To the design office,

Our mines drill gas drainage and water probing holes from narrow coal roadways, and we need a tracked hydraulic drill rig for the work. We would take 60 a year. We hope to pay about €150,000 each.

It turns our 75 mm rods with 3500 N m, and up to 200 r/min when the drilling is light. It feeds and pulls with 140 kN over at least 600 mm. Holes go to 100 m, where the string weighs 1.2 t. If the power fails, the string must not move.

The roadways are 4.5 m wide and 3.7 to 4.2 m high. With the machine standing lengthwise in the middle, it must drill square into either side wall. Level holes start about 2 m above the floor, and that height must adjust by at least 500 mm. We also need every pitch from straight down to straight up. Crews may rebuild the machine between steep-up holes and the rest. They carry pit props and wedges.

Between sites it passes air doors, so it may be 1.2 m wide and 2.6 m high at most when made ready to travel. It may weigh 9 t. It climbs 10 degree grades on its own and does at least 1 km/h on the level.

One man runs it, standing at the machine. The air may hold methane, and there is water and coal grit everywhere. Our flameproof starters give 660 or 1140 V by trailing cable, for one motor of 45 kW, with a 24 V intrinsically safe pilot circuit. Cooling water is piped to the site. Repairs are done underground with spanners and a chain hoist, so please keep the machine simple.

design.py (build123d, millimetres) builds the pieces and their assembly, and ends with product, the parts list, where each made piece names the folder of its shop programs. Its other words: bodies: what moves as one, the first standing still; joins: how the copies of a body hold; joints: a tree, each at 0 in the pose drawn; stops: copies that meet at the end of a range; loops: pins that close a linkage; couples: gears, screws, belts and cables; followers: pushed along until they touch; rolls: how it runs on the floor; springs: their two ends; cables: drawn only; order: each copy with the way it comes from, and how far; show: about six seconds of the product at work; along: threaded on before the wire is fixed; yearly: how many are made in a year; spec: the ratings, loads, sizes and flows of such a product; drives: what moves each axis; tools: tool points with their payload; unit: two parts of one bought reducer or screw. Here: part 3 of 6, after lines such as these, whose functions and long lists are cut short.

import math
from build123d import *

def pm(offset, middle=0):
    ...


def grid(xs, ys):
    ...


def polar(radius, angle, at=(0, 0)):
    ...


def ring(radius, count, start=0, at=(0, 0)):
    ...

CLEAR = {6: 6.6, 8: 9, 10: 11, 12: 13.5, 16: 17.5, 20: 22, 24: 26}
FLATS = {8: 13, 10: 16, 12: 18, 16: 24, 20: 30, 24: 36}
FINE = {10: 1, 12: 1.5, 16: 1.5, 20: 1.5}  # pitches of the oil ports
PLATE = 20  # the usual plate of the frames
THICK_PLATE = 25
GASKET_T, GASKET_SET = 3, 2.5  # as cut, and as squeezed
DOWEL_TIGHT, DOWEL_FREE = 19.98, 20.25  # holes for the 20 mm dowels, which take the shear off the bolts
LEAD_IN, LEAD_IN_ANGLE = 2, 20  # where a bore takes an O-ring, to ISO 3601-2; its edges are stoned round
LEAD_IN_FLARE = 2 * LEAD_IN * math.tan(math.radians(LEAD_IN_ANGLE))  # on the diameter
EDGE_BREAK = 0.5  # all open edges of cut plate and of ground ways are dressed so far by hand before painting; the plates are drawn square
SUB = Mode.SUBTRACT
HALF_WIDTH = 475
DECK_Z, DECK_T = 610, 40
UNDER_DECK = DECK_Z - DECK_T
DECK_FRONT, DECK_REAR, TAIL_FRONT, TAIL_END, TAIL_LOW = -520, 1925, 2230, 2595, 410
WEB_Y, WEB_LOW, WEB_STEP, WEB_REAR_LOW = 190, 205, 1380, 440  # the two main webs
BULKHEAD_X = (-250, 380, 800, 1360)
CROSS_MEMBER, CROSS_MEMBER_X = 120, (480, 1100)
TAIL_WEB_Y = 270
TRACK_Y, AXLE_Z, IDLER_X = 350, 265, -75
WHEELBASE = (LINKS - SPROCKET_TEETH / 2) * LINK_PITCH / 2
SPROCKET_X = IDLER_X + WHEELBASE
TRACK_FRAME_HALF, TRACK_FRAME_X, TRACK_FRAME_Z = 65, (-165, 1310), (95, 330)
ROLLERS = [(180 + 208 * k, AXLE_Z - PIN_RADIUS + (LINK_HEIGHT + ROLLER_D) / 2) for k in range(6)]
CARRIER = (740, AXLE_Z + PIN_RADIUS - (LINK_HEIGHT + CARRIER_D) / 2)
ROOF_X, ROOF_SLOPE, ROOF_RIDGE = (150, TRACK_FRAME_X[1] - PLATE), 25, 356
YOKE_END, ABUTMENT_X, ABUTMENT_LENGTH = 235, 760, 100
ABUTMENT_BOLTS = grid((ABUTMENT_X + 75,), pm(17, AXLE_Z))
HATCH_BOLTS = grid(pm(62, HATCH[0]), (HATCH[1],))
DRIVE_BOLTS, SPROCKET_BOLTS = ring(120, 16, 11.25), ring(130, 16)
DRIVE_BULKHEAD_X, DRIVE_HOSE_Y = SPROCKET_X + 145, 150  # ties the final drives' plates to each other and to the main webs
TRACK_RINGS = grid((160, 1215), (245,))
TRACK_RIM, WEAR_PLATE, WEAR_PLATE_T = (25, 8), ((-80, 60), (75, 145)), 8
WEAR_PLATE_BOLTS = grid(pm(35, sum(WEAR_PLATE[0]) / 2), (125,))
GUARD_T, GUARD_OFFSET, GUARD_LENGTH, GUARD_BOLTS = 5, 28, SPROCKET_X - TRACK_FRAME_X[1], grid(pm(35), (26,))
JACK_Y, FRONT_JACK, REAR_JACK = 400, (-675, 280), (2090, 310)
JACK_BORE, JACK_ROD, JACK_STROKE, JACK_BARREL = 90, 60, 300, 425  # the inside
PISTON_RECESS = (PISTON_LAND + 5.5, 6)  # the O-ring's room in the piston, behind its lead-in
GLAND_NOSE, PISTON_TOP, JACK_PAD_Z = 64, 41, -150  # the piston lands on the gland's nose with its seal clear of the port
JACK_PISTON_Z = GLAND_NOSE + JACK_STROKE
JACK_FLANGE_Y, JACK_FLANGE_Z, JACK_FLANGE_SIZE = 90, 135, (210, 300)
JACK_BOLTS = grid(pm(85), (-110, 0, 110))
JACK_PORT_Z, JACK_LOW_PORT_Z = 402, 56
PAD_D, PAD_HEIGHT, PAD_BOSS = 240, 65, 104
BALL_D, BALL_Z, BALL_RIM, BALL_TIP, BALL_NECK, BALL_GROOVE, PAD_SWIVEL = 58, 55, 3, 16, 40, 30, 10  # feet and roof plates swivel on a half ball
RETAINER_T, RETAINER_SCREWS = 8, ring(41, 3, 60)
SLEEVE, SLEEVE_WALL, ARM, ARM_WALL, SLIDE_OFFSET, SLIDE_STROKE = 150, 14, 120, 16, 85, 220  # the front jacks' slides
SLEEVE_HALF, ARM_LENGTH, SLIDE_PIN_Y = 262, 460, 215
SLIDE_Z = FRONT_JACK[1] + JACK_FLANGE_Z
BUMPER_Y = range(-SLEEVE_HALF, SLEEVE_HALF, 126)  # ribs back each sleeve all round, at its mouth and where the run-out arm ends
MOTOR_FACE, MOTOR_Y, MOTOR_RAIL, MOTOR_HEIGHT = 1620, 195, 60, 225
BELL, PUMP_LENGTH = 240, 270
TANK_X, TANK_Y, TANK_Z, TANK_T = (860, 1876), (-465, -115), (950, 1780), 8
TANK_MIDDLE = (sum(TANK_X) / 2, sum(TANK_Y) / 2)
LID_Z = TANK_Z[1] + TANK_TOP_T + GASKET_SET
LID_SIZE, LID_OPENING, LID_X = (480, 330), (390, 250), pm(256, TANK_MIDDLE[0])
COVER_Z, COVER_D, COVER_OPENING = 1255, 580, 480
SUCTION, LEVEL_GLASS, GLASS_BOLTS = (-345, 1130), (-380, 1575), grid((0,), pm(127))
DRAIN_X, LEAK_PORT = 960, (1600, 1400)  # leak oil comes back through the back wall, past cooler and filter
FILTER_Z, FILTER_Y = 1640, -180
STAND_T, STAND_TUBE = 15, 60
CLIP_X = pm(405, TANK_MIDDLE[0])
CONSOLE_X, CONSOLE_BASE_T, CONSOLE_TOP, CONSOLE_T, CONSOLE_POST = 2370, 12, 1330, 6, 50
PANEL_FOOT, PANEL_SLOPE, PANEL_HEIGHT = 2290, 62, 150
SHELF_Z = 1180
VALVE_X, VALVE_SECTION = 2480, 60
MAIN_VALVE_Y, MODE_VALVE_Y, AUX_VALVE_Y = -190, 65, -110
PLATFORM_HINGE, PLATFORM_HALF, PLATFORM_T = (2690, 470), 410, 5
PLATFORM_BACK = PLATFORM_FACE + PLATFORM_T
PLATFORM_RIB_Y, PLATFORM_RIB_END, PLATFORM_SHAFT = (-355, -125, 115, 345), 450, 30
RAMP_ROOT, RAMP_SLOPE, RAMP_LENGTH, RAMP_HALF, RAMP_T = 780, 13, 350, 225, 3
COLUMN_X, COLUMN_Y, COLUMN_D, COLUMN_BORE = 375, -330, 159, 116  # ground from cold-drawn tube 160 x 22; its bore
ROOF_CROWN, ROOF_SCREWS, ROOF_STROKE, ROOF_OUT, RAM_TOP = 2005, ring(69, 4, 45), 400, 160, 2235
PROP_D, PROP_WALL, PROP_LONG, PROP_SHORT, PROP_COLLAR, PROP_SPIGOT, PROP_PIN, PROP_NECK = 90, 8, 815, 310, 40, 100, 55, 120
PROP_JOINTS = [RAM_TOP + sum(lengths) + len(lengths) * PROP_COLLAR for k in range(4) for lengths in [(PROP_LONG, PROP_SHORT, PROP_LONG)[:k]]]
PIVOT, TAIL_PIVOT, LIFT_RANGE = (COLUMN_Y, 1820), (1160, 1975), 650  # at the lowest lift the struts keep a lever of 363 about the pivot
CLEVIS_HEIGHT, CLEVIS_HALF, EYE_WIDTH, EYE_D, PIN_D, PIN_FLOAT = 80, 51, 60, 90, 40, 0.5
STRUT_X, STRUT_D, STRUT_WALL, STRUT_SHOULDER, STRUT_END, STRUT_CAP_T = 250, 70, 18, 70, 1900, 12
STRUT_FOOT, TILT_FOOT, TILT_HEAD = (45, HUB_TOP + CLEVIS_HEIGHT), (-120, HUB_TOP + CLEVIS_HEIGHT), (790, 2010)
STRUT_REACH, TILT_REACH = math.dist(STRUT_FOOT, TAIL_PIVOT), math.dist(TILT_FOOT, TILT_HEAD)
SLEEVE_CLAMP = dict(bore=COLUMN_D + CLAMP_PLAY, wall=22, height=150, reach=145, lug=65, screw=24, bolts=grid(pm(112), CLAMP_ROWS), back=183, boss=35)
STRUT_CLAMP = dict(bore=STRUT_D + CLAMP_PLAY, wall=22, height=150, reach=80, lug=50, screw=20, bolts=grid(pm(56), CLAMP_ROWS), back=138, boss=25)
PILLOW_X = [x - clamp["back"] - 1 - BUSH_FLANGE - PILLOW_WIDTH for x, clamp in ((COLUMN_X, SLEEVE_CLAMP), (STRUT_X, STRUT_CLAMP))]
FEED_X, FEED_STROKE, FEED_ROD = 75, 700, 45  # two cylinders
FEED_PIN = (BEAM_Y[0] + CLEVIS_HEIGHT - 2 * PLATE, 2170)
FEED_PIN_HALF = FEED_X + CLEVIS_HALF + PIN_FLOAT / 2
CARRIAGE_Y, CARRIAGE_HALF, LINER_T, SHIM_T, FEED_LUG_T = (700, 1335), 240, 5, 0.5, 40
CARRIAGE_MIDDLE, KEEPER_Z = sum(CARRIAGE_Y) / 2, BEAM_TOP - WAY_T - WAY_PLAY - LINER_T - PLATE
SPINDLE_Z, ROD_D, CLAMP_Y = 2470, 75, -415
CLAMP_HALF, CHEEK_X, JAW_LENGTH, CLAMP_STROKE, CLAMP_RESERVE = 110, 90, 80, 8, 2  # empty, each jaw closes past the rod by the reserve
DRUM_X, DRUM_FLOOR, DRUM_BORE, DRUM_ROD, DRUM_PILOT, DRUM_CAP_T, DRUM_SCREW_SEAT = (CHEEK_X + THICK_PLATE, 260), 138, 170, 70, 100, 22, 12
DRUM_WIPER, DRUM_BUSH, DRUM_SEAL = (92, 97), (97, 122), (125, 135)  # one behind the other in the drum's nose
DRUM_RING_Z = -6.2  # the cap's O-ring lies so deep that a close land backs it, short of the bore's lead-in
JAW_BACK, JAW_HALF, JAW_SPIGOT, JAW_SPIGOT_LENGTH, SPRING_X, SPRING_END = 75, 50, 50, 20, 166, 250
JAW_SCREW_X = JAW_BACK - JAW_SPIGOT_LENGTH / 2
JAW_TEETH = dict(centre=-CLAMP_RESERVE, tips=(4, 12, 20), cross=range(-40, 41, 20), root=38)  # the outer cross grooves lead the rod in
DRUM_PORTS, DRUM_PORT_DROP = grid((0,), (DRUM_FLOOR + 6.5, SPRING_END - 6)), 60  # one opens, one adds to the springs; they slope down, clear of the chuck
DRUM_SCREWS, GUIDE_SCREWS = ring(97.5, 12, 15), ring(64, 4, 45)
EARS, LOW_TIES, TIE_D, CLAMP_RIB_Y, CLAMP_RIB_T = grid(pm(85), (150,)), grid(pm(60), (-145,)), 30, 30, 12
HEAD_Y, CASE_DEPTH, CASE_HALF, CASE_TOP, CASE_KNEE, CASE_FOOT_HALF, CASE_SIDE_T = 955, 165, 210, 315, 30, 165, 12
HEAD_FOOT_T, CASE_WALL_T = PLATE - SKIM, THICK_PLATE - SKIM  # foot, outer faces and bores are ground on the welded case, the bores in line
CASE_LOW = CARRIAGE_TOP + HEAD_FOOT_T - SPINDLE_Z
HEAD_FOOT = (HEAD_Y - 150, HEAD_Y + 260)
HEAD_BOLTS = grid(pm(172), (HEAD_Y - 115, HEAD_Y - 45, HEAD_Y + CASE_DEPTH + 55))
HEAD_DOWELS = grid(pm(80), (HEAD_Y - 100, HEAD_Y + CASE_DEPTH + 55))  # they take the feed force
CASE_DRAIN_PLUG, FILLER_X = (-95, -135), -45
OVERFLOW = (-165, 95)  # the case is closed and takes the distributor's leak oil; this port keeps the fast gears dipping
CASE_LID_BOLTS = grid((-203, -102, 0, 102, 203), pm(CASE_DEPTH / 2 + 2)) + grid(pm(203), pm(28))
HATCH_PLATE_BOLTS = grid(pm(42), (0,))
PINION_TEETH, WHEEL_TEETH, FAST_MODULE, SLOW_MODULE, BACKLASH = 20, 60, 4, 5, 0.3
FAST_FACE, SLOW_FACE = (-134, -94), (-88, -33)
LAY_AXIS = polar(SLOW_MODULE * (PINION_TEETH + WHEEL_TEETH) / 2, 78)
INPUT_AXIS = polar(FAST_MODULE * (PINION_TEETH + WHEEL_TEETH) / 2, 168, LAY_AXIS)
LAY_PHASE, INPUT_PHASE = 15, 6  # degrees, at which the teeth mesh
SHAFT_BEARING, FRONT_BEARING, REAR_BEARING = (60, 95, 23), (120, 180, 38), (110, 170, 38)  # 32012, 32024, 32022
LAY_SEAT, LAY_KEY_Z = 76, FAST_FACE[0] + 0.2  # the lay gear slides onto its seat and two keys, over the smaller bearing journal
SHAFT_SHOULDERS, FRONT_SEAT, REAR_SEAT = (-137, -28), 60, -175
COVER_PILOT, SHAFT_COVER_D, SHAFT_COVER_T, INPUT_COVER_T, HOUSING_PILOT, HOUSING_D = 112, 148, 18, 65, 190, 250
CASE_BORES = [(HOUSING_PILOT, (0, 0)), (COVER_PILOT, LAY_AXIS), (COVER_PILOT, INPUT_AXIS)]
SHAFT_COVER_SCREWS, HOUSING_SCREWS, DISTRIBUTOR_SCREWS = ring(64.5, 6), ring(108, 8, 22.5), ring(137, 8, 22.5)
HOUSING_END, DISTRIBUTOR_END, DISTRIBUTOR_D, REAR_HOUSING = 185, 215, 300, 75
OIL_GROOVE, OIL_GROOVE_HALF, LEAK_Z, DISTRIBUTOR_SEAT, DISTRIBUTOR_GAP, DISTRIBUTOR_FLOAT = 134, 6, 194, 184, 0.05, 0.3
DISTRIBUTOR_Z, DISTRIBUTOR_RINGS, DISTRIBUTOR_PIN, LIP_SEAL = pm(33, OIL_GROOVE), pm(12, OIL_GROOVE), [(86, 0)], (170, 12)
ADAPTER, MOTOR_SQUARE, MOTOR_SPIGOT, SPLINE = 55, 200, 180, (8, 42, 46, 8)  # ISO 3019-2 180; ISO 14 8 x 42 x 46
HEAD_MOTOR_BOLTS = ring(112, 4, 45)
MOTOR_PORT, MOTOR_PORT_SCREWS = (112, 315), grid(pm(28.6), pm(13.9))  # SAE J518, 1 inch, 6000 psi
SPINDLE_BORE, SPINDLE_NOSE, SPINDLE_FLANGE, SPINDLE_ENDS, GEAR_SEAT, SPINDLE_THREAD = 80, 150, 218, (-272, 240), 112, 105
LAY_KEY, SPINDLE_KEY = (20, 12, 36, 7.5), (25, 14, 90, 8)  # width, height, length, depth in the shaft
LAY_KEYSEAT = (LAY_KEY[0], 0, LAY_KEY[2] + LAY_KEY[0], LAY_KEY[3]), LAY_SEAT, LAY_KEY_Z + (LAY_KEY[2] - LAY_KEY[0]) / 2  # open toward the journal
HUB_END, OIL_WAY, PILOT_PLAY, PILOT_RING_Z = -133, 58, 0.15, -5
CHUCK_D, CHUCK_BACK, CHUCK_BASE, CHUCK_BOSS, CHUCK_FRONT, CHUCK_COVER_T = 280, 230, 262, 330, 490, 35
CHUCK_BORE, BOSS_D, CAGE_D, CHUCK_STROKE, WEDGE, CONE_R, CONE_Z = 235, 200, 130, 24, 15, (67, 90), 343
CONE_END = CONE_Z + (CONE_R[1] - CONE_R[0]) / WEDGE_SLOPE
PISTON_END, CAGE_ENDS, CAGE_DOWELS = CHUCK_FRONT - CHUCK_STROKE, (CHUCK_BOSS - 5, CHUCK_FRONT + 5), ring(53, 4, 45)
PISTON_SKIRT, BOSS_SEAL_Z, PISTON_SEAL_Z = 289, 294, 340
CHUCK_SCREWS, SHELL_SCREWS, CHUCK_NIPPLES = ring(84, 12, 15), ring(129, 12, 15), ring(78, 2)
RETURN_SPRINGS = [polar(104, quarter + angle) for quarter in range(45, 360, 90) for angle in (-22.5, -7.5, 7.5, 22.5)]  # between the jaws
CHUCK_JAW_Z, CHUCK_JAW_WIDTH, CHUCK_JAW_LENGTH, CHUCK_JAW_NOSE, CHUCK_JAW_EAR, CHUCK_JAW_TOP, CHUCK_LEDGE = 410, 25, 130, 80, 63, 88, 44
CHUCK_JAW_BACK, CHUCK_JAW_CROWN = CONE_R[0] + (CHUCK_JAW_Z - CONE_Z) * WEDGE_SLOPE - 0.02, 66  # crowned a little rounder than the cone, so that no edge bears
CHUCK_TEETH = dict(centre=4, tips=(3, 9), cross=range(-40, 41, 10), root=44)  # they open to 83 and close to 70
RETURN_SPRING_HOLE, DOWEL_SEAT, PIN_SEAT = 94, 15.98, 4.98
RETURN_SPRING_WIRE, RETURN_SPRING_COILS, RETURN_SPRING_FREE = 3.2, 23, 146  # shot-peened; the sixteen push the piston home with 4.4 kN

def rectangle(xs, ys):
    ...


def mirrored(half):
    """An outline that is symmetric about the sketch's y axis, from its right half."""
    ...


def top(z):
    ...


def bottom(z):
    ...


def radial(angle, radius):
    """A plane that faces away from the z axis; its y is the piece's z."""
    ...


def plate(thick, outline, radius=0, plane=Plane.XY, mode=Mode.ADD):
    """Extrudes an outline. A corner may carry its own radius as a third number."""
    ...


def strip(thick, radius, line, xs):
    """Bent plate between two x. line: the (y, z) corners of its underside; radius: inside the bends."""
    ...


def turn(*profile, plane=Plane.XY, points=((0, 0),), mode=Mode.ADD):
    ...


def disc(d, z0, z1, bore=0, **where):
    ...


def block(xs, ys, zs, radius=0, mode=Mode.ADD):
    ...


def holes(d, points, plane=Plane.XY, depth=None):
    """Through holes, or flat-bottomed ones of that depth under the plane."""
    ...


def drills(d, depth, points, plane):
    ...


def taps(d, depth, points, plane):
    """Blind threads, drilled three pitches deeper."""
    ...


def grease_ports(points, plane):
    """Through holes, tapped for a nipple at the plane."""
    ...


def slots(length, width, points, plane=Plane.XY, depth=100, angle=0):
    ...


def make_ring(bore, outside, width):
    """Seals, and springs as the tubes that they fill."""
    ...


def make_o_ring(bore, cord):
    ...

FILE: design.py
def make_clamp_rib():
    with BuildPart() as rib:
        plate(CLAMP_RIB_T, [(0, 0), (85, 0), (85, 15), (25, 68), (0, 68)])
    return rib.part


def make_rod_guide():
    with BuildPart() as guide:
        turn((ROD_D + 7, -22), (DRUM_PILOT - 2, -22), (DRUM_PILOT, -21), (DRUM_PILOT, 0), (150, 0), (150, 10), (146, 12), (ROD_D + 23, 12), (ROD_D + 7, 2))
        holes(CLEAR[10], GUIDE_SCREWS)
    return guide.part


def make_clamp_drum():
    (near, far), rod, pilot = DRUM_X, DRUM_ROD + 0.3, DRUM_WIPER[0]
    seats = [(DRUM_ROD + 10, *DRUM_SEAL), (rod, DRUM_BUSH[1], DRUM_SEAL[0]), (DRUM_ROD + 5, *DRUM_BUSH), (DRUM_ROD + 10, pilot + 0.5, DRUM_WIPER[1])]
    with BuildPart() as drum:
        turn((DRUM_ROD + 11, pilot), (DRUM_PILOT - 2, pilot), (DRUM_PILOT, pilot + 1), (DRUM_PILOT, near), (216, near), (220, near + 2), (220, far - 45), (215, far - 45),
            (215, far - 39), (220, far - 39), (220, far - 2), (216, far), (DRUM_BORE + LEAD_IN_FLARE, far), (DRUM_BORE, far - LEAD_IN), (DRUM_BORE, DRUM_FLOOR),
            (rod + 2, DRUM_FLOOR), (rod, DRUM_FLOOR - 1), (rod, DRUM_SEAL[1]), *(corner for d, low, high in seats for corner in ((d, high), (d, low))))
        holes(CLEAR[12], DRUM_SCREWS)
        holes(12, DRUM_PORTS, radial(0, 110), 30)
    return drum.part


def make_drum_cap():
    pilot, low = DRUM_BORE - 0.1, SPRING_END - DRUM_X[1]
    with BuildPart() as cap:
        turn((0, low), (pilot - 1, low), (pilot, low + 0.5), *ring_groove(pilot, DRUM_RING_Z), (pilot, 0), (220, 0), (220, DRUM_CAP_T - 1), (218, DRUM_CAP_T),
            (0, DRUM_CAP_T))
        holes(CLEAR[12], DRUM_SCREWS)
        holes(19, DRUM_SCREWS, top(DRUM_CAP_T), DRUM_SCREW_SEAT)
    return cap.part


def make_clamp_bush():
    """Pressed in, its bore closes by 0.05 and leaves the chromed rod 0.05 of play."""
    return make_ring(DRUM_ROD + 0.05, DRUM_ROD + 5.06, DRUM_BUSH[1] - DRUM_BUSH[0])


def make_clamp_piston():
    rod, head, spigot, tip, end = DRUM_ROD - 0.05, DRUM_BORE - 0.15, JAW_SPIGOT - 0.08, JAW_BACK - JAW_SPIGOT_LENGTH, SPRING_END - CLAMP_STROKE
    with BuildPart() as piston:
        turn((0, tip), (spigot - 2, tip), (spigot, tip + 1), (spigot, JAW_BACK), (rod - 3, JAW_BACK), (rod, JAW_BACK + 4), (rod, DRUM_FLOOR), (150, DRUM_FLOOR),
            (head - 6, DRUM_FLOOR + 3), (head - 6, DRUM_FLOOR + 8), (head, DRUM_FLOOR + 8), (head, SPRING_X - 15), (DRUM_BORE - 15, SPRING_X - 15),
            (DRUM_BORE - 15, SPRING_X - 5), (head, SPRING_X - 5), (head, SPRING_X - 1), (head - 2, SPRING_X), (81, SPRING_X), (81, end - 2), (77, end), (0, end))
        taps(10, 19, [(0, JAW_SCREW_X)], radial(0, JAW_SPIGOT / 2))
    return piston.part


def tooth_roots(teeth):
    """The face of a jaw, and the roots (x, z) of the 90 degree grooves along it. The tips between them lie on the rod's circle."""
    tips = [(x, teeth["centre"] + math.sqrt(ROD_D ** 2 / 4 - x ** 2)) for x in sorted(way * x for way in (-1, 1) for x in teeth["tips"])]
    (edge, low), half = tips[-1], teeth["tips"][0]
    between = [((x0 + x1 + z1 - z0) / 2, (z0 + z1 + x1 - x0) / 2) for (x0, z0), (x1, z1) in zip(tips, tips[1:])]
    return round(low + 0.15, 1), [(-edge - half, low + half), *between, (edge + half, low + half)]


def serrate(teeth):
    """Teeth that bite against turning and sliding, on a jaw that lies along y; z is the distance from the rod's axis."""
    face, roots = tooth_roots(teeth)
    for plane, row in ((Plane.XZ, roots), (Plane.YZ, grid(teeth["cross"], (teeth["root"],)))):
        for u, z in row:
            plate(200, [(u, z), *grid(pm(z - face + 1, u), (face - 1,))], plane=plane.offset(-100), mode=SUB)


def make_clamp_jaw():
    with BuildPart() as jaw:
        block(pm(JAW_HALF), pm(JAW_LENGTH / 2), (tooth_roots(JAW_TEETH)[0], JAW_BACK))
        serrate(JAW_TEETH)
        holes(JAW_SPIGOT, [(0, 0)], top(JAW_BACK), JAW_SPIGOT_LENGTH + 1)
        holes(CLEAR[10], [(0, JAW_SCREW_X)], radial(0, JAW_HALF), JAW_HALF)
    return jaw.part


def make_hose_fitting():
    with BuildPart() as fitting:
        plate(10, ring(FLATS[12] / math.sqrt(3), 6))
        disc(12, -12, 24)
        holes(6, [(0, 0)])
    return fitting.part


# Gear case

def make_head_foot():
    with BuildPart() as foot:
        plate(HEAD_FOOT_T, rectangle(pm(200), HEAD_FOOT), 15)
        holes(CLEAR[20], HEAD_BOLTS)
        holes(DOWEL_FREE, HEAD_DOWELS)
    return foot.part


def case_wall(outer, inner, *ports):
    """outer, inner: the z of its faces. The bores have their lead-ins at the outer one."""
    plate(CASE_WALL_T, mirrored([(CASE_FOOT_HALF, CASE_LOW), (CASE_HALF, CASE_KNEE, 24), (CASE_HALF, CASE_TOP)]))
    for d, centre in CASE_BORES:
        turn((0, outer), (d + LEAD_IN_FLARE, outer), (d, outer + math.copysign(LEAD_IN, inner - outer)), (d, inner), (0, inner), points=[centre], mode=SUB)
    holes(16, HOUSING_SCREWS)
    holes(20, ports)
    holes(10, [(x + u, y + v) for x, y in (LAY_AXIS, INPUT_AXIS) for u, v in SHAFT_COVER_SCREWS])


def make_case_wall():
    with BuildPart() as wall:
        case_wall(CASE_WALL_T, 0, CASE_DRAIN_PLUG)
    return wall.part


def make_rear_case_wall():
    with BuildPart() as wall:
        case_wall(0, CASE_WALL_T, CASE_DRAIN_PLUG, OVERFLOW)
    return wall.part


def make_overflow_valve():
    with BuildPart() as valve:
        plate(26, ring(27 / math.sqrt(3), 6))
        disc(20, -14, 0)
        disc(14, 26, 45)
    return valve.part


def make_case_side():
    slant = Vector(CASE_KNEE - CASE_LOW, CASE_HALF - CASE_FOOT_HALF)
    with BuildPart() as wall:
        strip(CASE_SIDE_T, 12, [(CASE_KNEE - CASE_TOP, 0), (0, 0), tuple(slant)[:2]], pm(CASE_DEPTH / 2 - CASE_WALL_T))
    return wall.part


def case_rim(thick, hole, opening=True):
    plate(thick, rectangle(pm(CASE_HALF + 8), pm(CASE_DEPTH / 2 + 15)), 12)
    holes(hole, CASE_LID_BOLTS)
    if opening:
        block(pm(180), pm(CASE_DEPTH / 2 - THICK_PLATE), (0, thick), 10, SUB)


def make_case_flange():
    with BuildPart() as flange:
        case_rim(PLATE, 10)
    return flange.part


def make_case_gasket():
    with BuildPart() as gasket:
        case_rim(GASKET_T, CLEAR[10])
    return gasket.part


def make_case_lid():
    with BuildPart() as cover:
        case_rim(15, CLEAR[10], opening=False)
        holes(50, [(FILLER_X, 0)])
        holes(8, [(x + FILLER_X, y) for x, y in HATCH_PLATE_BOLTS])
    return cover.part


def filler_outline(thick):
    plate(thick, rectangle(pm(56), pm(42)), 10)
    holes(CLEAR[8], HATCH_PLATE_BOLTS)


def make_filler_plate():
    with BuildPart() as cover:
        filler_outline(12)
    return cover.part


def make_filler_gasket():
    with BuildPart() as gasket:
        filler_outline(GASKET_T)
        holes(50, [(0, 0)])
    return gasket.part


def make_head_rib():
    with BuildPart() as rib:
        plate(12, [(0, 0), (90, 0), (90, 15), (15, 85), (0, 85)])
    return rib.part


def ring_groove(pilot, z):
    """Corners of the groove in a pilot that squeezes an O-ring of 2.65 cord by a fifth"""
    return [(pilot, z - 1.8), (pilot - 4, z - 1.8), (pilot - 4, z + 1.8), (pilot, z + 1.8)]


def make_pilot_ring(bore):
    return make_o_ring(bore - 4.7, 2.65)


def shaft_cover(height, *inside):
    """About the outer face of a case wall; its seat takes the bearing's outer ring."""
    seat, pilot = SHAFT_BEARING[1], COVER_PILOT - PILOT_PLAY
    shoulder = SHAFT_SHOULDERS[1] + SHAFT_BEARING[2]
    turn((seat + 2, -THICK_PLATE), (pilot - 2, -THICK_PLATE), (pilot, 1 - THICK_PLATE), *ring_groove(pilot, PILOT_RING_Z), (pilot, SHIM_T), (SHAFT_COVER_D, SHIM_T),
        *height, *inside, (seat - 12, shoulder), (seat, shoulder), (seat, 1 - THICK_PLATE))
    holes(CLEAR[10], SHAFT_COVER_SCREWS)


def blind_cover(thick):
    shaft_cover([(SHAFT_COVER_D, thick - 2), (SHAFT_COVER_D - 4, thick), (0, thick)], (0, 4), (SHAFT_BEARING[1] - 12, 4))


def make_shaft_cover():
    with BuildPart() as cover:
        blind_cover(SHAFT_COVER_T)
    return cover.part


def make_cover_shim():  # chosen so that the shaft's bearings have 0.05 of end float
    with BuildPart() as shim:
        disc(SHAFT_COVER_D, 0, SHIM_T, COVER_PILOT + 0.5)
        holes(CLEAR[10], SHAFT_COVER_SCREWS)
    return shim.part


def make_input_cover():
    with BuildPart() as cover:
        blind_cover(INPUT_COVER_T)
    return cover.part


def make_motor_adapter():
    flange = ADAPTER - THICK_PLATE
    with BuildPart() as adapter:
        shaft_cover([(SHAFT_COVER_D, flange), (258, flange), (258, ADAPTER)], (MOTOR_SPIGOT + 2, ADAPTER), (MOTOR_SPIGOT + 0.1, ADAPTER - 1),
            (MOTOR_SPIGOT + 0.1, ADAPTER - 12), (SHAFT_BEARING[1] - 12, ADAPTER - 12))
        holes(17, SHAFT_COVER_SCREWS, top(ADAPTER), 23)
        for angle in range(0, 360, 90):
            plate(50, rectangle(pm(MOTOR_SQUARE / 2), (flange, ADAPTER)), plane=radial(angle, MOTOR_SQUARE / 2), mode=SUB)
        holes(16, HEAD_MOTOR_BOLTS, top(ADAPTER), THICK_PLATE)
    return adapter.part

def make_front_housing():
    seat, pilot, flange, step = FRONT_BEARING[1], HOUSING_PILOT - PILOT_PLAY, HOUSING_END - 25, DISTRIBUTOR_Z[0]
    with BuildPart() as housing:
        turn((seat - 20, -12), (pilot - 2, -12), (pilot, -11), *ring_groove(pilot, PILOT_RING_Z), (pilot, 0), (HOUSING_D, 0), (HOUSING_D, flange),
            (DISTRIBUTOR_D, flange), (DISTRIBUTOR_D, HOUSING_END - 1), (DISTRIBUTOR_D - 2, HOUSING_END), (DISTRIBUTOR_SEAT + 2, HOUSING_END),
            (DISTRIBUTOR_SEAT, HOUSING_END - 2.5), (DISTRIBUTOR_SEAT, step), (seat + 1, step), (seat, step - 1), (seat, FRONT_SEAT), (seat - 20, FRONT_SEAT))
        holes(CLEAR[16], HOUSING_SCREWS)
        holes(25, HOUSING_SCREWS, top(HOUSING_END), 27)
        holes(12, DISTRIBUTOR_SCREWS)
        holes(16, [(0, OIL_GROOVE)], radial(90, HOUSING_D / 2), 19)
        for d, depth in ((16 - FINE[16], 24), (7, 40)):
            drills(d, depth, [(0, OIL_GROOVE)], radial(90, HOUSING_D / 2))
    return housing.part


def make_distributor():
    (rear, front), bore, outside = DISTRIBUTOR_Z, SPINDLE_NOSE + DISTRIBUTOR_GAP, DISTRIBUTOR_SEAT - 0.2
    oil = pm(OIL_GROOVE_HALF, OIL_GROOVE)
    grooves = sorted([*((pm(2.5, z), DISTRIBUTOR_SEAT - 5.5) for z in DISTRIBUTOR_RINGS), (oil, DISTRIBUTOR_SEAT - 8)])
    with BuildPart() as sleeve:
        turn((bore + 1, rear), (outside - 1, rear), (outside, rear + 0.5),
            *(corner for (low, high), d in grooves for corner in ((outside, low), (d, low), (d, high), (outside, high))), (outside, front - 1), (outside - 2, front),
            (bore + 1, front), (bore, front - 0.5), (bore, oil[1]), (158, oil[1]), (158, oil[0]), (bore, oil[0]), (bore, rear + 0.5))
        for angle in (90, 270):
            holes(7, [(0, OIL_GROOVE)], radial(angle, outside / 2), 20)
        drills(5.5, 6, DISTRIBUTOR_PIN, top(front))
    return sleeve.part


def make_distributor_cover():
    low, pilot, room, (seal, width) = DISTRIBUTOR_Z[1] + DISTRIBUTOR_FLOAT, DISTRIBUTOR_SEAT - 0.1, SPINDLE_NOSE + 10, LIP_SEAL
    with BuildPart() as cover:
        turn((room, low), (pilot - 2, low), (pilot, low + 1), *ring_groove(pilot, HOUSING_END + PILOT_RING_Z), (pilot, HOUSING_END), (DISTRIBUTOR_D, HOUSING_END),
            (DISTRIBUTOR_D, DISTRIBUTOR_END - 1), (DISTRIBUTOR_D - 2, DISTRIBUTOR_END), (seal + 1, DISTRIBUTOR_END), (seal, DISTRIBUTOR_END - 1),
            (seal, DISTRIBUTOR_END - width), (room, DISTRIBUTOR_END - width))
        holes(CLEAR[12], DISTRIBUTOR_SCREWS)
        holes(19.5, DISTRIBUTOR_SCREWS, top(DISTRIBUTOR_END), 13)
        holes(12, [(0, LEAK_Z)], radial(180, DISTRIBUTOR_D / 2), 15)
        holes(12 - FINE[12], [(0, LEAK_Z)], radial(180, DISTRIBUTOR_D / 2), 90)
        drills(PIN_SEAT, 8, DISTRIBUTOR_PIN, bottom(low))
    return cover.part


def make_rear_housing():
    seat, pilot, shoulder = REAR_BEARING[1], HOUSING_PILOT - PILOT_PLAY, -REAR_SEAT - CASE_DEPTH
    with BuildPart() as housing:
        turn((seat - 20, -12), (pilot - 2, -12), (pilot, -11), *ring_groove(pilot, PILOT_RING_Z), (pilot, 0), (HOUSING_D, 0), (HOUSING_D, REAR_HOUSING - 1),
            (HOUSING_D - 2, REAR_HOUSING), (seat + 2, REAR_HOUSING), (seat, REAR_HOUSING - 1), (seat, shoulder), (seat - 20, shoulder))
        holes(CLEAR[16], HOUSING_SCREWS)
    return housing.part


def make_seal_cover():
    pilot = REAR_BEARING[1] - 0.1
    with BuildPart() as cover:
        turn((122, -5), (146, -5), (146, -10), (pilot - 2, -10), (pilot, -9), *ring_groove(pilot, PILOT_RING_Z), (pilot, 0), (HOUSING_D, 0), (HOUSING_D, 13),
            (HOUSING_D - 4, 15), (104, 15), (104, 9), (120, 9), (120, -4))
        holes(CLEAR[16], HOUSING_SCREWS)
    return cover.part


# Gears, shafts and bearings

def teeth(module, count, low, high):
    """Involute spur teeth of 20 degrees on their root cylinder; one tooth points along x."""
    pitch = module * count / 2
    base, root, tip, slope = pitch * math.cos(math.radians(20)), pitch - 1.25 * module, pitch + module, math.tan(math.radians(20))

    def involute(radius):
        angle = math.acos(min(base / radius, 1))
        return math.degrees(math.tan(angle) - angle)

    def flank(radius, way):
        return polar(radius, way * (90 / count - math.degrees(BACKLASH / 4 / pitch) + involute(pitch) - involute(radius)))

    def foot(roll, way):
        """The path of the hob's corner"""
        gap = (math.pi * module + BACKLASH) / 4 - (pitch - root) * slope
        return polar(math.hypot(root, roll), way * (180 / count - math.degrees((gap - roll) / pitch + math.atan(roll / root))))

    span = (pitch - root) / slope
    start = math.hypot(root, span)
    with BuildSketch(mode=Mode.PRIVATE) as tooth:
        with BuildLine():
            for way in (-1, 1):
                Spline(*(flank(start + (tip - start) * (k / 5) ** 1.5, way) for k in range(6)))
                Spline(*(foot(span * k / 5, way) for k in range(1, 5)), flank(start, way))
            Polyline(foot(span / 5, -1), *(Vector(*foot(span / 5, way)) * 0.97 for way in (-1, 1)), foot(span / 5, 1))
            ThreePointArc(flank(tip, -1), (tip, 0), flank(tip, 1))
        make_face()
    with BuildSketch(top(low)) as wheel:
        Circle(root)
        with PolarLocations(0, count):
            add(tooth.sketch)
    extrude(wheel.sketch, amount=high - low)


def keyseats(key, seat, middle):
    width, _, length, depth = key
    for angle in (0, 180):
        slots(length, width, [(0, middle)], radial(angle, seat / 2), depth, 90)


def keyways(key, seat, zs):
    width, height, _, depth = key
    block(pm(seat / 2 - depth + height + 0.3), pm(width / 2 + 0.02), zs, mode=SUB)


def spline_outline(play=0):
    count, inner, outer, width = SPLINE
    half = width / 2 - play
    tooth = [(d / 2 - play, way * math.degrees(math.asin(half / (d / 2 - play)))) for d, way in ((inner, -1), (outer, -1), (outer, 1), (inner, 1))]
    return [polar(radius, angle + 360 * k / count) for k in range(count) for radius, angle in tooth]


def make_input_pinion():
    journal, (rear, front) = SHAFT_BEARING[0] + 0.02, SHAFT_SHOULDERS
    with BuildPart() as pinion:
        teeth(FAST_MODULE, PINION_TEETH, FAST_FACE[0] - 1, FAST_FACE[1] + 1)
        turn((0, rear - 38), (journal - 3, rear - 38), (journal, rear - 36), (journal, rear), (68, rear), (68, front), (journal, front), (journal, front + 23),
            (journal - 3, front + 25), (0, front + 25))
        plate(-rear + 38, spline_outline(), plane=top(rear - 38), mode=SUB)
    return pinion.part


def make_lay_shaft():
    journal, seat, (rear, front), (low, high) = SHAFT_BEARING[0] + 0.02, LAY_SEAT - 0.03, SHAFT_SHOULDERS, FAST_FACE
    with BuildPart() as shaft:
        teeth(SLOW_MODULE, PINION_TEETH, SLOW_FACE[0] - 2, SLOW_FACE[1] + 2)
        turn((0, rear - 25), (journal - 3, rear - 25), (journal, rear - 23), (journal, low + 0.5), (seat - 3, low + 0.5), (seat, low + 2), (seat, high), (86, high),
            (86, front - 3), (70, front - 3), (70, front), (journal, front), (journal, front + 23), (journal - 3, front + 25), (0, front + 25))
        keyseats(*LAY_KEYSEAT)
    return shaft.part


def make_lay_key():
    """DIN 6885 AB: one end is square"""
    width, height, length, _ = LAY_KEY
    with BuildPart() as key:
        plate(height, mirrored([(width / 2, 0), (width / 2, length - width / 2)]))
        disc(width, 0, height, points=[(0, length - width / 2)])
    return key.part


def make_lay_spacer():
    with BuildPart() as spacer:
        disc(84, 0, FAST_FACE[0] - SHAFT_SHOULDERS[0], SHAFT_BEARING[0] + 0.5)
    return spacer.part


def make_lay_gear():
    low, high = FAST_FACE
    with BuildPart() as gear:
        teeth(FAST_MODULE, WHEEL_TEETH, low, high)
        turn((0, low), (LAY_SEAT + 2, low), (LAY_SEAT, low + 1), (LAY_SEAT, high - 1), (LAY_SEAT + 2, high), (0, high), mode=SUB)
        keyways(LAY_KEY, LAY_SEAT, FAST_FACE)
    return gear.part


def make_spindle_gear():
    with BuildPart() as gear:
        teeth(SLOW_MODULE, WHEEL_TEETH, *SLOW_FACE)
        disc(146, HUB_END, SLOW_FACE[0])
        turn((0, HUB_END), (GEAR_SEAT + 2, HUB_END), (GEAR_SEAT, HUB_END + 1), (GEAR_SEAT, SLOW_FACE[1] - 0.5), (GEAR_SEAT + 1, SLOW_FACE[1]), (0, SLOW_FACE[1]),
            mode=SUB)
        keyways(SPINDLE_KEY, GEAR_SEAT, (HUB_END, SLOW_FACE[1]))
    return gear.part


def make_spindle():
    (tail, face), nut = SPINDLE_ENDS, REAR_SEAT - REAR_BEARING[2]
    front, rear, seat, nose = FRONT_BEARING[0] + 0.02, REAR_BEARING[0] - 0.02, GEAR_SEAT - 0.02, FRONT_SEAT + FRONT_BEARING[2]
    with BuildPart() as spindle:
        turn((SPINDLE_BORE, tail), (96, tail), (100, tail + 4), (100, nut - 22), (SPINDLE_THREAD - 3, nut - 22), (SPINDLE_THREAD, nut - 20), (SPINDLE_THREAD, nut - 2),
            (101, nut - 2), (101, nut + 3), (rear - 2, nut + 3), (rear, nut + 4), (rear, HUB_END + 1), (seat, HUB_END + 3), (seat, SLOW_FACE[1]),
            (119, SLOW_FACE[1]), (119, FRONT_SEAT - 3), (front, FRONT_SEAT - 1), (front, nose), (SPINDLE_NOSE - 3, nose), (SPINDLE_NOSE, nose + 3),
            (SPINDLE_NOSE, DISTRIBUTOR_END + 2), (SPINDLE_FLANGE - PILOT_PLAY, DISTRIBUTOR_END + 2), (SPINDLE_FLANGE - PILOT_PLAY, face - 1),
            (SPINDLE_FLANGE - 2, face), (SPINDLE_BORE, face))
        keyseats(SPINDLE_KEY, GEAR_SEAT, (HUB_END + SLOW_FACE[1]) / 2)
        holes(12, CHUCK_SCREWS, top(face), face - DISTRIBUTOR_END - 2)
        drills(11.5, face - OIL_GROOVE + 5, [polar(OIL_WAY, 0)], top(face))
        drills(7, SPINDLE_NOSE / 2 - OIL_WAY, [(0, OIL_GROOVE)], radial(0, SPINDLE_NOSE / 2))
    return spindle.part


def make_spindle_spacer():  # faced to suit, so that the spindle has no end float when its nut is tight
    with BuildPart() as spacer:
        disc(126, 0, HUB_END - REAR_SEAT + 1.5, REAR_BEARING[0] + 0.2)
    return spacer.part


def make_locknut():
    """KM 21"""
    with BuildPart() as nut:
        disc(140, 0, 18, SPINDLE_THREAD)
        for angle in range(0, 360, 90):
            plate(10, rectangle(pm(6), (0, 18)), plane=radial(angle, 65), mode=SUB)
    return nut.part


def raceway(bore, outside, z):
    """Radius of a taper roller bearing's outer raceway, z from the outer ring's back"""
    return outside / 2 - 0.24 * (outside - bore) / 2 + (z - 0.38 * (outside - bore) / 2) * 0.2 - 1.5


def make_bearing_cup(bore, outside, width):
    with BuildPart() as cup:
        turn((2 * raceway(bore, outside, 0), 0), (outside - 3, 0), (outside, 1.5), (outside, 0.76 * width), (2 * raceway(bore, outside, 0.76 * width), 0.76 * width))
    return cup.part


def make_bearing_cone(bore, outside, width):
    """Inner ring with its rollers, which are drawn as the ring that they sweep"""
    low, high, wall = 0.2 * width, 0.8 * width, bore + 0.3 * (outside - bore)
    with BuildPart() as cone:
        turn((bore, 1.5), (wall, 1.5), (wall, low), (2 * raceway(bore, outside, low) - 0.06, low), (2 * raceway(bore, outside, high) - 0.06, high), (wall + 5, high),
            (wall + 5, width), (bore + 3, width), (bore, width - 1.5))
    return cone.part


# Rotation motor, about its flange; z points away from the head. Its bent axis is drawn straight

def make_rotation_motor():
    with BuildPart() as motor:
        block(pm(MOTOR_SQUARE / 2), pm(MOTOR_SQUARE / 2), (0, 22), 24)
        turn((0, -10), (MOTOR_SPIGOT - 0.04, -10), (MOTOR_SPIGOT - 0.04, 22), (160, 22), (160, 70), (176, 78), (176, 120), (168, 124), (200, 170), (212, 176), (212, 244),
            (222, 246), (222, 262), (206, 264), (206, 282), (0, 282))
        block(pm(MOTOR_PORT[0]), (-78, 72), (280, 360), 22)
        turn((0, 60), (54, 60), (54, 150), (36, 156), (36, 196), (92, 198), (100, 206), (100, 216), (88, 224), (0, 224), plane=radial(90, 0),
            points=[(0, 285)])  # handwheel for the displacement
        for angle in (0, 120):
            disc(34, 70, 108, plane=radial(angle, 0), points=[(0, 150)])  # case drains
        turn((0, -10), (56.1, -10), (56.1, 30), (120, 30), (120, 200), (0, 200), mode=SUB)
        holes(CLEAR[16], HEAD_MOTOR_BOLTS, top(22), 22)
        for angle in (0, 180):
            holes(12, [(x, MOTOR_PORT[1] + z) for x, z in MOTOR_PORT_SCREWS], radial(angle, MOTOR_PORT[0]), 22)
    return motor.part


def make_rotation_shaft():
    with BuildPart() as shaft:
        turn((0, -30), (56, -30), (56, 30.1), (119.9, 30.1), (119.9, 199.9), (0, 199.9))
        plate(70, spline_outline(0.12), plane=top(-100))
    return shaft.part


def make_port_elbow():
    with BuildPart() as elbow:
        block(pm(44), pm(30), (0, 62), 10)
        turn((0, 40), (44, 40), (44, 90), (38, 94), (38, 160), (30, 168), (0, 168), plane=radial(0, 0), points=[(0, 40)])
        holes(CLEAR[12], MOTOR_PORT_SCREWS)
    return elbow.part


def make_lube_filter():
    with BuildPart() as unit:
        turn((0, -16), (16, -16), (16, 0), (44, 0), (44, 30), (76, 34), (76, 112), (60, 120), (60, 130), (0, 130))
    return unit.part


# Chuck

def make_chuck_body():
    face, spigot, boss, pilot = SPINDLE_ENDS[1], CHUCK_BASE + 15, BOSS_D - 0.08, CHUCK_BORE - 0.05
    with BuildPart() as body:
        turn((SPINDLE_BORE + 2, face), (SPINDLE_FLANGE, face), (SPINDLE_FLANGE, CHUCK_BACK + 1), (SPINDLE_FLANGE + 2, CHUCK_BACK), (CHUCK_D - 4, CHUCK_BACK),
            (CHUCK_D, CHUCK_BACK + 2), (CHUCK_D, CHUCK_BASE - 2), (CHUCK_D - 4, CHUCK_BASE), (pilot, CHUCK_BASE), (pilot, CHUCK_BASE + 5),
            (CHUCK_BORE - 5.5, CHUCK_BASE + 5), (CHUCK_BORE - 5.5, CHUCK_BASE + 10), (pilot, CHUCK_BASE + 10), (pilot, spigot - 1), (CHUCK_BORE - 2, spigot),
            (boss, spigot), (boss, CHUCK_BOSS - 2), (boss - 2.5, CHUCK_BOSS), (CAGE_D + 2, CHUCK_BOSS), (CAGE_D, CHUCK_BOSS - 1), (CAGE_D, CAGE_ENDS[0]),
            (SPINDLE_BORE + 2, CAGE_ENDS[0]))
        drills(DOWEL_SEAT, 26, CAGE_DOWELS, top(CAGE_ENDS[0]))
        holes(CLEAR[12], CHUCK_SCREWS + SHELL_SCREWS)
        holes(19.5, CHUCK_SCREWS, top(CHUCK_BOSS), 32)
        holes(17, [polar(OIL_WAY, 0)], bottom(face), 1.5)  # for the O-ring where the oil way crosses from the spindle
        drills(7, spigot + 12 - face, [polar(OIL_WAY, 0)], bottom(face))
        drills(7, BOSS_D / 2 - OIL_WAY + 5, [(0, spigot + 6)], radial(0, BOSS_D / 2))
    return body.part


def make_jaw_cage():
    (rear, front), outside = CAGE_ENDS, CAGE_D - 0.05
    with BuildPart() as cage:
        turn((SPINDLE_BORE, rear), (outside - 2, rear), (outside, rear + 1), (outside, front - 1), (outside - 2, front), (SPINDLE_BORE, front))
        drills(16.25, 18, CAGE_DOWELS, bottom(rear))
        for angle in range(0, 360, 90):
            slots(CHUCK_JAW_LENGTH, CHUCK_JAW_WIDTH, [(0, CHUCK_JAW_Z)], radial(angle, CAGE_D / 2), CAGE_D / 2 - CHUCK_LEDGE, 90)
            slots(CHUCK_JAW_NOSE, CHUCK_JAW_WIDTH, [(0, CHUCK_JAW_Z)], radial(angle, CHUCK_LEDGE), 15, 90)
    return cage.part


def make_chuck_shell():
    rim, floor = CHUCK_D - 2 * EDGE_BREAK, CHUCK_D - 6
    grooves = [corner for z in (345, 425, 450) for corner in ((CHUCK_D, z - EDGE_BREAK), (rim, z), (floor, z), (floor, z + 6), (rim, z + 6), (CHUCK_D, z + 6 + EDGE_BREAK))]
    with BuildPart() as shell:
        turn((CHUCK_BORE + 3, CHUCK_BASE), (CHUCK_D - 3, CHUCK_BASE), (CHUCK_D, CHUCK_BASE + 1.5), *grooves, (CHUCK_D, CHUCK_FRONT - 1.5), (CHUCK_D - 3, CHUCK_FRONT),
            (CHUCK_BORE + 3, CHUCK_FRONT), (CHUCK_BORE, CHUCK_FRONT - 3), (CHUCK_BORE, CHUCK_BASE + 3))
        for end in (top(CHUCK_FRONT), bottom(CHUCK_BASE)):
            taps(12, 24, SHELL_SCREWS, end)
    return shell.part


def make_chuck_piston():
    outside, bore, (land, mouth) = CHUCK_BORE - 0.15, BOSS_D + 0.05, (2 * r for r in CONE_R)
    with BuildPart() as piston:
        turn((bore + 2, PISTON_SKIRT), (outside - 2, PISTON_SKIRT), (outside, PISTON_SKIRT + 1), (outside, PISTON_SEAL_Z), (CHUCK_BORE - 15, PISTON_SEAL_Z),
            (CHUCK_BORE - 15, PISTON_SEAL_Z + 10), (outside, PISTON_SEAL_Z + 10), (outside, PISTON_END - 1), (outside - 2, PISTON_END), (mouth + 2, PISTON_END),
            (mouth, PISTON_END - 1), (mouth, CONE_END), (land, CONE_Z), (land, CHUCK_BOSS), (bore, CHUCK_BOSS), (bore, BOSS_SEAL_Z + 10), (BOSS_D + 15, BOSS_SEAL_Z + 10),
            (BOSS_D + 15, BOSS_SEAL_Z), (bore, BOSS_SEAL_Z), (bore, PISTON_SKIRT + 1))
        drills(21, RETURN_SPRING_HOLE - 0.3, RETURN_SPRINGS, top(PISTON_END))
    return piston.part


def make_chuck_cover():
    face = CHUCK_FRONT + CHUCK_COVER_T
    with BuildPart() as cover:
        turn((CAGE_D + 2, CHUCK_FRONT), (CHUCK_D - 3, CHUCK_FRONT), (CHUCK_D, CHUCK_FRONT + 1.5), (CHUCK_D, face - 1), (CHUCK_D - 2, face), (SPINDLE_BORE + 14, face),
            (SPINDLE_BORE + 2, face - 6), (SPINDLE_BORE + 2, CAGE_ENDS[1]), (CAGE_D, CAGE_ENDS[1]), (CAGE_D, CHUCK_FRONT + 1))
        holes(CLEAR[12], SHELL_SCREWS)
        grease_ports(CHUCK_NIPPLES, top(face))  # for the cone
    return cover.part


def make_chuck_jaw():
    """Along y; z is the distance from the spindle's axis"""
    with BuildPart() as jaw:
        for length, low, high in ((CHUCK_JAW_NOSE, tooth_roots(CHUCK_TEETH)[0], CHUCK_JAW_EAR), (CHUCK_JAW_LENGTH, CHUCK_JAW_EAR, CHUCK_JAW_TOP)):
            with BuildSketch(top(low)):
                SlotOverall(length - 0.25, CHUCK_JAW_WIDTH - 0.25, rotation=90)
            extrude(amount=high - low)
        with Locations(Pos(0, 0, CHUCK_JAW_BACK) * Rot(WEDGE, 0, 0) * Pos(0, 0, -CHUCK_JAW_CROWN)):
            Cylinder(CHUCK_JAW_CROWN, 2 * CHUCK_JAW_LENGTH, rotation=(90, 0, 0), mode=Mode.INTERSECT)
        serrate(CHUCK_TEETH)
    return jaw.part


def make_jaw_spring():
    with BuildPart() as spring:
        disc(20, 0, CHUCK_JAW_EAR - CHUCK_LEDGE, 16.8)
    return spring.part


def make_return_spring():
    with BuildPart() as spring:
        disc(20, 0, RETURN_SPRING_HOLE + CHUCK_STROKE, 20 - 2 * RETURN_SPRING_WIRE)
    return spring.part


def flat(z):
    return Pos(0, 0, z)


def side(y):
    """Stands a plate up along the rig: its sketch is x and z, and it grows from y toward -y."""
    return Pos(0, y, 0) * Rot(90, 0, 0)


def cross(x):
    """Stands a plate up across the rig: its sketch is y and z, and it grows from x toward +x."""
    return Plane.YZ.offset(x).location


def both_sides(inner, thick):
    return [side(-inner), side(inner + thick)]


def both_ends(inner, thick):
    return [cross(-inner - thick), cross(inner)]


def on(places, points=((0, 0),), plane=Plane.XY):
    """Places at the points of a plane, on each of the given places."""
    return [place * plane.location * Pos(*point) for place in places for point in points]


def within(frames, places):
    return [frame * place for frame in frames for place in places]


HERE = [Location()]
HALF_TURN = [Location(), Rot(0, 0, 180)]

TRACKS = [side(-TRACK_Y), side(TRACK_Y)]
DRIVE_AXLES = [Pos(SPROCKET_X, y, AXLE_Z) * Rot(turn_out, 0, 0) for y, turn_out in ((-TRACK_Y, 90), (TRACK_Y, -90))]
TRACK_OUTSIDE = TRACK_Y + TRACK_FRAME_HALF + PLATE
GUARDS = [axle * Pos(-GUARD_LENGTH, 0, GUARD_OFFSET) * Rot(0, 0, -90) for axle in DRIVE_AXLES]
JACKS = [Pos(x, way * JACK_Y, z) * Rot(0, 0, 90 + 90 * way) for x, z in (FRONT_JACK, REAR_JACK) for way in (-1, 1)]
JACK_BARRELS = [Pos(x, way * JACK_Y, z) * Rot(0, 0, 180 * (x < 0)) for x, z in (FRONT_JACK, REAR_JACK) for way in (-1, 1)]
JACK_FLANGES = within(JACKS, [Pos(0, 0, JACK_FLANGE_Z) * side(JACK_FLANGE_Y + PLATE)])
JACK_FEET = on(JACKS, plane=top(JACK_PAD_Z))
SLIDES = [Pos(FRONT_JACK[0], 0, SLIDE_Z - way * SLIDE_OFFSET) * Rot(-90 * way, 0, 0) for way in (-1, 1)]  # z points the way that the arm goes out


def outward(distance, points):
    """Places on both flanks of the rig, with z pointing out and y up."""
    return [Pos(x, way * distance, z) * Rot(0, 0, 90 + 90 * way) * Rot(90, 0, 0) for way in (-1, 1) for x, z in points]


MOTOR = Pos(MOTOR_FACE, MOTOR_Y, DECK_Z + MOTOR_RAIL + MOTOR_HEIGHT) * cross(0)
PUMP = MOTOR * flat(BELL)
LIDS = on([flat(LID_Z)], grid(LID_X, TANK_MIDDLE[1:]))
COVER = side(TANK_Y[0] - THICK_PLATE) * Pos(TANK_MIDDLE[0], COVER_Z)
SUCTION_PORT = cross(TANK_X[1]) * Pos(*SUCTION)
TANK_BOSSES = [bottom(TANK_Z[0]).location * Pos(DRAIN_X, -TANK_MIDDLE[1]), side(TANK_Y[1]) * Pos(*LEAK_PORT) * Rot(180, 0, 0)]
GLASS = Pos(TANK_X[0], *LEVEL_GLASS) * radial(180, 0).location
FILTER = Pos(TANK_X[1], FILTER_Y, FILTER_Z)
STAND_RAIL_Y = (TANK_Y[0] + STAND_TUBE / 2, TANK_Y[1] - STAND_TUBE / 2)
CLIPS = [Pos(0, TANK_MIDDLE[1], 0) * place for place in outward((TANK_Y[1] - TANK_Y[0]) / 2, grid(CLIP_X, (TANK_Z[0] - STAND_TUBE / 2,)))]
DESK = Pos(PANEL_FOOT, 0, CONSOLE_TOP - CONSOLE_T) * Rot(0, 0, 90)
MAIN_VALVE, MODE_VALVE = (Pos(VALVE_X, y, SHELF_Z) for y in (MAIN_VALVE_Y, MODE_VALVE_Y))
AUX_VALVE = Pos(VALVE_X, AUX_VALVE_Y, DECK_Z + CONSOLE_BASE_T)
APRON_FACE = cross(TAIL_END + CONSOLE_T)
PLATFORM = Pos(PLATFORM_HINGE[0], 0, PLATFORM_HINGE[1])
RAMP = PLATFORM * Pos(PLATFORM_BACK, 0, RAMP_ROOT)
SHAFT_ENDS = within([PLATFORM], outward(PLATE + 1.25 - PLATFORM_RIB_Y[0], [(0, 0)]))


def aimed(x, start, end):
    """A place in the plane of the linkage, with z toward end and x pointing away from the middle."""
    return Pos(x, *start) * Rot(math.degrees(math.atan2(end[1] - start[1], end[0] - start[0])) - 90, 0, 0) * Rot(0, 0, 180 * (x < 0))


COLUMNS = [Pos(x, COLUMN_Y, 0) for x in pm(COLUMN_X)]
OUTWARD_COLUMNS = [COLUMNS[0] * Rot(0, 0, 180), COLUMNS[1]]
STRUTS = [aimed(x, STRUT_FOOT, TAIL_PIVOT) for x in pm(STRUT_X)]
TILT = aimed(0, TILT_FOOT, TILT_HEAD)
SLEEVES = [Pos(x, *PIVOT) * Rot(0, 0, 180 * (x < 0)) * flat(-SLEEVE_CLAMP["height"] / 2) for x in pm(COLUMN_X)]
STRUT_CLAMPS = on(STRUTS, plane=top(STRUT_REACH - STRUT_CLAMP["height"] / 2))
PILLOWS = [Pos(0, *axis) * half * cross(x) for axis, x in zip((PIVOT, TAIL_PIVOT), PILLOW_X) for half in HALF_TURN]
CLEVISES = [*(Pos(x, *STRUT_FOOT) * Rot(0, 0, 180 * (x > 0)) for x in pm(STRUT_X)), Pos(0, *TILT_FOOT), Pos(0, *TILT_HEAD) * Rot(0, 180, 0)]  # about their pins
PROP_PLATES = on(COLUMNS, plane=bottom(PROP_JOINTS[3] + PROP_NECK + BALL_Z))
PROP_MIDDLES = [(low + PROP_COLLAR + high) / 2 for low, high in zip(PROP_JOINTS, PROP_JOINTS[1:])]
PROP_PINS = [(z - PROP_PIN, 44 if z == RAM_TOP else PROP_D / 2) for z in PROP_JOINTS]


def both_rails(z):
    """A strip of the carriage, drawn for +x, and turned end for end for -x."""
    return [Pos(0, 2 * CARRIAGE_MIDDLE, z) * Rot(0, 0, 180), flat(z)]


FEED_CYLINDERS = [Pos(x, *FEED_PIN) * Rot(-90, 0, 0) for x in pm(FEED_X)]
PIN_ENDS = on(CLEVISES, plane=radial(180, CLEVIS_HALF + PIN_FLOAT)) + within([Pos(0, *FEED_PIN)], [radial(angle, FEED_PIN_HALF).location for angle in (180, 0)])
CLAMP = Pos(0, CLAMP_Y, SPINDLE_Z)
JAW_AXES = [CLAMP * Plane((0, 0, 0), x_dir=(0, 0, 1), z_dir=(way, 0, 0)).location for way in (-1, 1)]  # z points outward, x up
DRUMS = [axis * Rot(0, 0, 180 + way * (90 - DRUM_PORT_DROP)) for axis, way in zip(JAW_AXES, (-1, 1))]  # x points along the ports
CLAMP_WALLS = within([CLAMP], [half * side(-JAW_LENGTH / 2 - 0.5) for half in HALF_TURN])

HEAD = Pos(0, HEAD_Y, SPINDLE_Z) * Rot(90, 0, 0)
HEAD_BACK = HEAD * bottom(-CASE_DEPTH).location
LAY, INPUT = HEAD * Pos(*LAY_AXIS), HEAD * Pos(*INPUT_AXIS)
LAY_SHAFT, INPUT_SHAFT = LAY * Rot(0, 0, LAY_PHASE), INPUT * Rot(0, 0, INPUT_PHASE)
SHAFT_COVERS = [LAY, LAY * bottom(-CASE_DEPTH).location, INPUT, INPUT * flat(-CASE_DEPTH) * Rot(0, 180, 0)]
SHAFT_BEARINGS = on(SHAFT_COVERS, plane=bottom(SHAFT_SHOULDERS[1] + SHAFT_BEARING[2]))
ROTATION_MOTOR = SHAFT_COVERS[3] * flat(ADAPTER)
PORT_ELBOWS = [ROTATION_MOTOR * radial(angle, MOTOR_PORT[0]).location * Pos(0, MOTOR_PORT[1]) * Rot(0, 0, angle) for angle in (0, 180)]
CASE_LID = Pos(0, HEAD_Y + CASE_DEPTH / 2, SPINDLE_Z + CASE_TOP + PLATE + GASKET_SET)
FILLER = CASE_LID * Pos(FILLER_X, 0, 15 + GASKET_SET)
CHUCK_JAWS = [HEAD * radial(angle, 0).location * Pos(0, CHUCK_JAW_Z) for angle in range(0, 360, 90)]

PLACES = {
    # Chassis
    "Deck plate": [flat(UNDER_DECK)],
    "Main web": both_sides(WEB_Y, THICK_PLATE),
    "Belly plate": [flat(WEB_LOW - PLATE)],
    "Bulkhead": [cross(x) for x in BULKHEAD_X],
    "Drive bulkhead": [cross(DRIVE_BULKHEAD_X)],
    "Front plate": [cross(DECK_FRONT)],
    "Rear plate": [cross(DECK_REAR - PLATE)],
    "Deck skirt": both_sides(HALF_WIDTH - PLATE, PLATE),
    "Cross member": on([side(TRACK_Y - TRACK_FRAME_HALF - PLATE)], grid(CROSS_MEMBER_X, (WEB_LOW + CROSS_MEMBER / 2,))),
    "Tail deck": [flat(UNDER_DECK)],
    "Tail web": both_sides(TAIL_WEB_Y, PLATE),
    "Tail side": both_sides(HALF_WIDTH - PLATE, PLATE),
    "Tail cheek": on([cross(TAIL_FRONT)], [(PLATE - HALF_WIDTH, 0), (TAIL_WEB_Y + PLATE, 0)]),
    "Tail end": [cross(TAIL_END - PLATE)],
    "Tail floor": [flat(TAIL_LOW - PLATE)],
    "Bumper rib": [side(y + PLATE) for y in BUMPER_Y],
    "Slide sleeve": on(SLIDES, plane=top(-SLEEVE_HALF)),
    "Lifting ring": outward(TRACK_OUTSIDE, TRACK_RINGS) + outward(HALF_WIDTH, [(2460, 505), (-440, 490)]) + [cross(TANK_X[1]) * Pos(-400, 1680),
        Pos(TANK_X[0], -180, 1680) * radial(180, 0).location],
    # Tracks
    "Track outer plate": both_sides(TRACK_Y + TRACK_FRAME_HALF, PLATE),
    "Track inner plate": both_sides(TRACK_Y - TRACK_FRAME_HALF - PLATE, PLATE),
    "Track roof": [Pos(0, y, ROOF_RIDGE) * Rot(180 - ROOF_SLOPE, 0, 0) for y in pm(TRACK_Y)],
    "Track end plate": [Pos(ROOF_X[1] + PLATE / 2, y, 0) * half * cross(-PLATE / 2) for y, half in zip(pm(TRACK_Y), HALF_TURN)],
    "Track rim": [Pos(0, y, TRACK_FRAME_Z[1] - TRACK_RIM[0] / 2) * Rot(0, 90, 0) for y in pm(TRACK_OUTSIDE + TRACK_RIM[1] / 2)],
    "Idler guide": [Pos(IDLER_X + 3, y + across, z) * Rot(0, 90, 0) for y in pm(TRACK_Y) for across in pm(TRACK_FRAME_HALF - 7.5) for z in pm(45.5, AXLE_Z)],
    "Spring abutment": on(TRACKS, [(ABUTMENT_X, AXLE_Z)]),
    "Track hatch": both_sides(TRACK_OUTSIDE, 6),
    "Wear plate": both_sides(TRACK_OUTSIDE, WEAR_PLATE_T),
    "Sprocket guard": GUARDS,
    "Sprocket": on(DRIVE_AXLES, plane=top(-THICK_PLATE / 2)),
    "Track chain": on(TRACKS, [(IDLER_X + WHEELBASE / 2, AXLE_Z)]),
    "Roller shaft": on(TRACKS, ROLLERS),
    "Roller shell": on(TRACKS, ROLLERS),
    "Carrier shaft": on(TRACKS, [CARRIER]),
    "Carrier shell": on(TRACKS, [CARRIER]),
    "Idler yoke": on(TRACKS, [(IDLER_X, AXLE_Z)]),
    "Idler wheel": on(TRACKS, [(IDLER_X, AXLE_Z)]),
    "Track tensioner": [Pos(IDLER_X + YOKE_END, y, AXLE_Z) * Rot(0, 90, 0) for y in pm(TRACK_Y)],
    "Travel motor": DRIVE_AXLES,
    "Travel hub": DRIVE_AXLES,
    "Track frame bolt": outward(TRACK_OUTSIDE, [*ROLLERS, CARRIER, *ABUTMENT_BOLTS]),
    "Hatch bolt": outward(TRACK_OUTSIDE + 6, HATCH_BOLTS),

    "Wear plate bolt": outward(TRACK_OUTSIDE + WEAR_PLATE_T, WEAR_PLATE_BOLTS),
    "Guard bolt": on(GUARDS, GUARD_BOLTS, radial(90, GUARD_T)),
    "Travel motor screw": on(DRIVE_AXLES, DRIVE_BOLTS, bottom(-TRACK_FRAME_HALF - PLATE)),
    "Sprocket screw": on(DRIVE_AXLES, SPROCKET_BOLTS, top(THICK_PLATE / 2)),
    # Jacks
    "Jack barrel": JACK_BARRELS,
    "Jack cap": on(JACKS, plane=top(JACK_BARREL)),
    "Jack saddle": within(JACKS, [flat(100), flat(205)]),
    "Jack flange": JACK_FLANGES,
    "Jack gland": JACKS,
    "Jack piston": on(JACKS, plane=top(JACK_PISTON_Z)),
    "Jack rod": JACKS,
    "Jack foot": JACK_FEET,
    "Ball retainer": on(JACK_FEET + PROP_PLATES, plane=top(PAD_HEIGHT)),
    "Jack rod seal": on(JACKS, plane=top(-19.5)),
    "Jack wiper": on(JACKS, plane=top(-30.9)),
    "Jack piston seal": on(JACKS, plane=top(JACK_PISTON_Z + 12.5)),
    "Jack O-ring": on(JACKS, plane=top(41.5)),
    "Jack lock": on(JACK_BARRELS, [(0, JACK_PORT_Z)], radial(0, 65)),
    "Pipe elbow": on(JACK_BARRELS, [(0, JACK_LOW_PORT_Z)], radial(0, 55)),
    "Piston O-ring": on(JACKS, plane=top(JACK_PISTON_Z + (LEAD_IN + PISTON_RECESS[1]) / 2)),
    "Foot screw": on(JACK_FEET, RETAINER_SCREWS, top(PAD_HEIGHT + RETAINER_T)),
    "Jack bolt": on(JACK_FLANGES, JACK_BOLTS, top(PLATE)),
    "Slide arm": on(SLIDES, plane=top(TAIL_WEB_Y - ARM_LENGTH)),
    "Slide plate": on(SLIDES, [(0, -SLIDE_OFFSET)], top(TAIL_WEB_Y)),
    "Slide barrel": on(SLIDES, plane=top(-SLIDE_PIN_Y)),
    "Slide rod": on(SLIDES, plane=top(-SLIDE_PIN_Y)),
    "Slide rod screw": on(SLIDES, plane=top(TAIL_WEB_Y + PLATE)),
    "Slide bolt": on(SLIDES, [(0, -SLIDE_PIN_Y)], radial(180, SLEEVE / 2)),
    "Slide nut": on(SLIDES, [(0, -SLIDE_PIN_Y)], radial(0, SLEEVE / 2)),
    # Motor and pumps
    "Motor rail": on([MOTOR], grid(pm(178), (-MOTOR_HEIGHT - MOTOR_RAIL / 2,))),
    "Motor stator": [MOTOR],
    "Motor rotor": [MOTOR],
    "Bell housing": [MOTOR],
    "Coupling": [MOTOR],
    "Pump housing": [PUMP],
    "Pump shaft": [PUMP],
    "Auxiliary pump": [PUMP * flat(PUMP_LENGTH)],
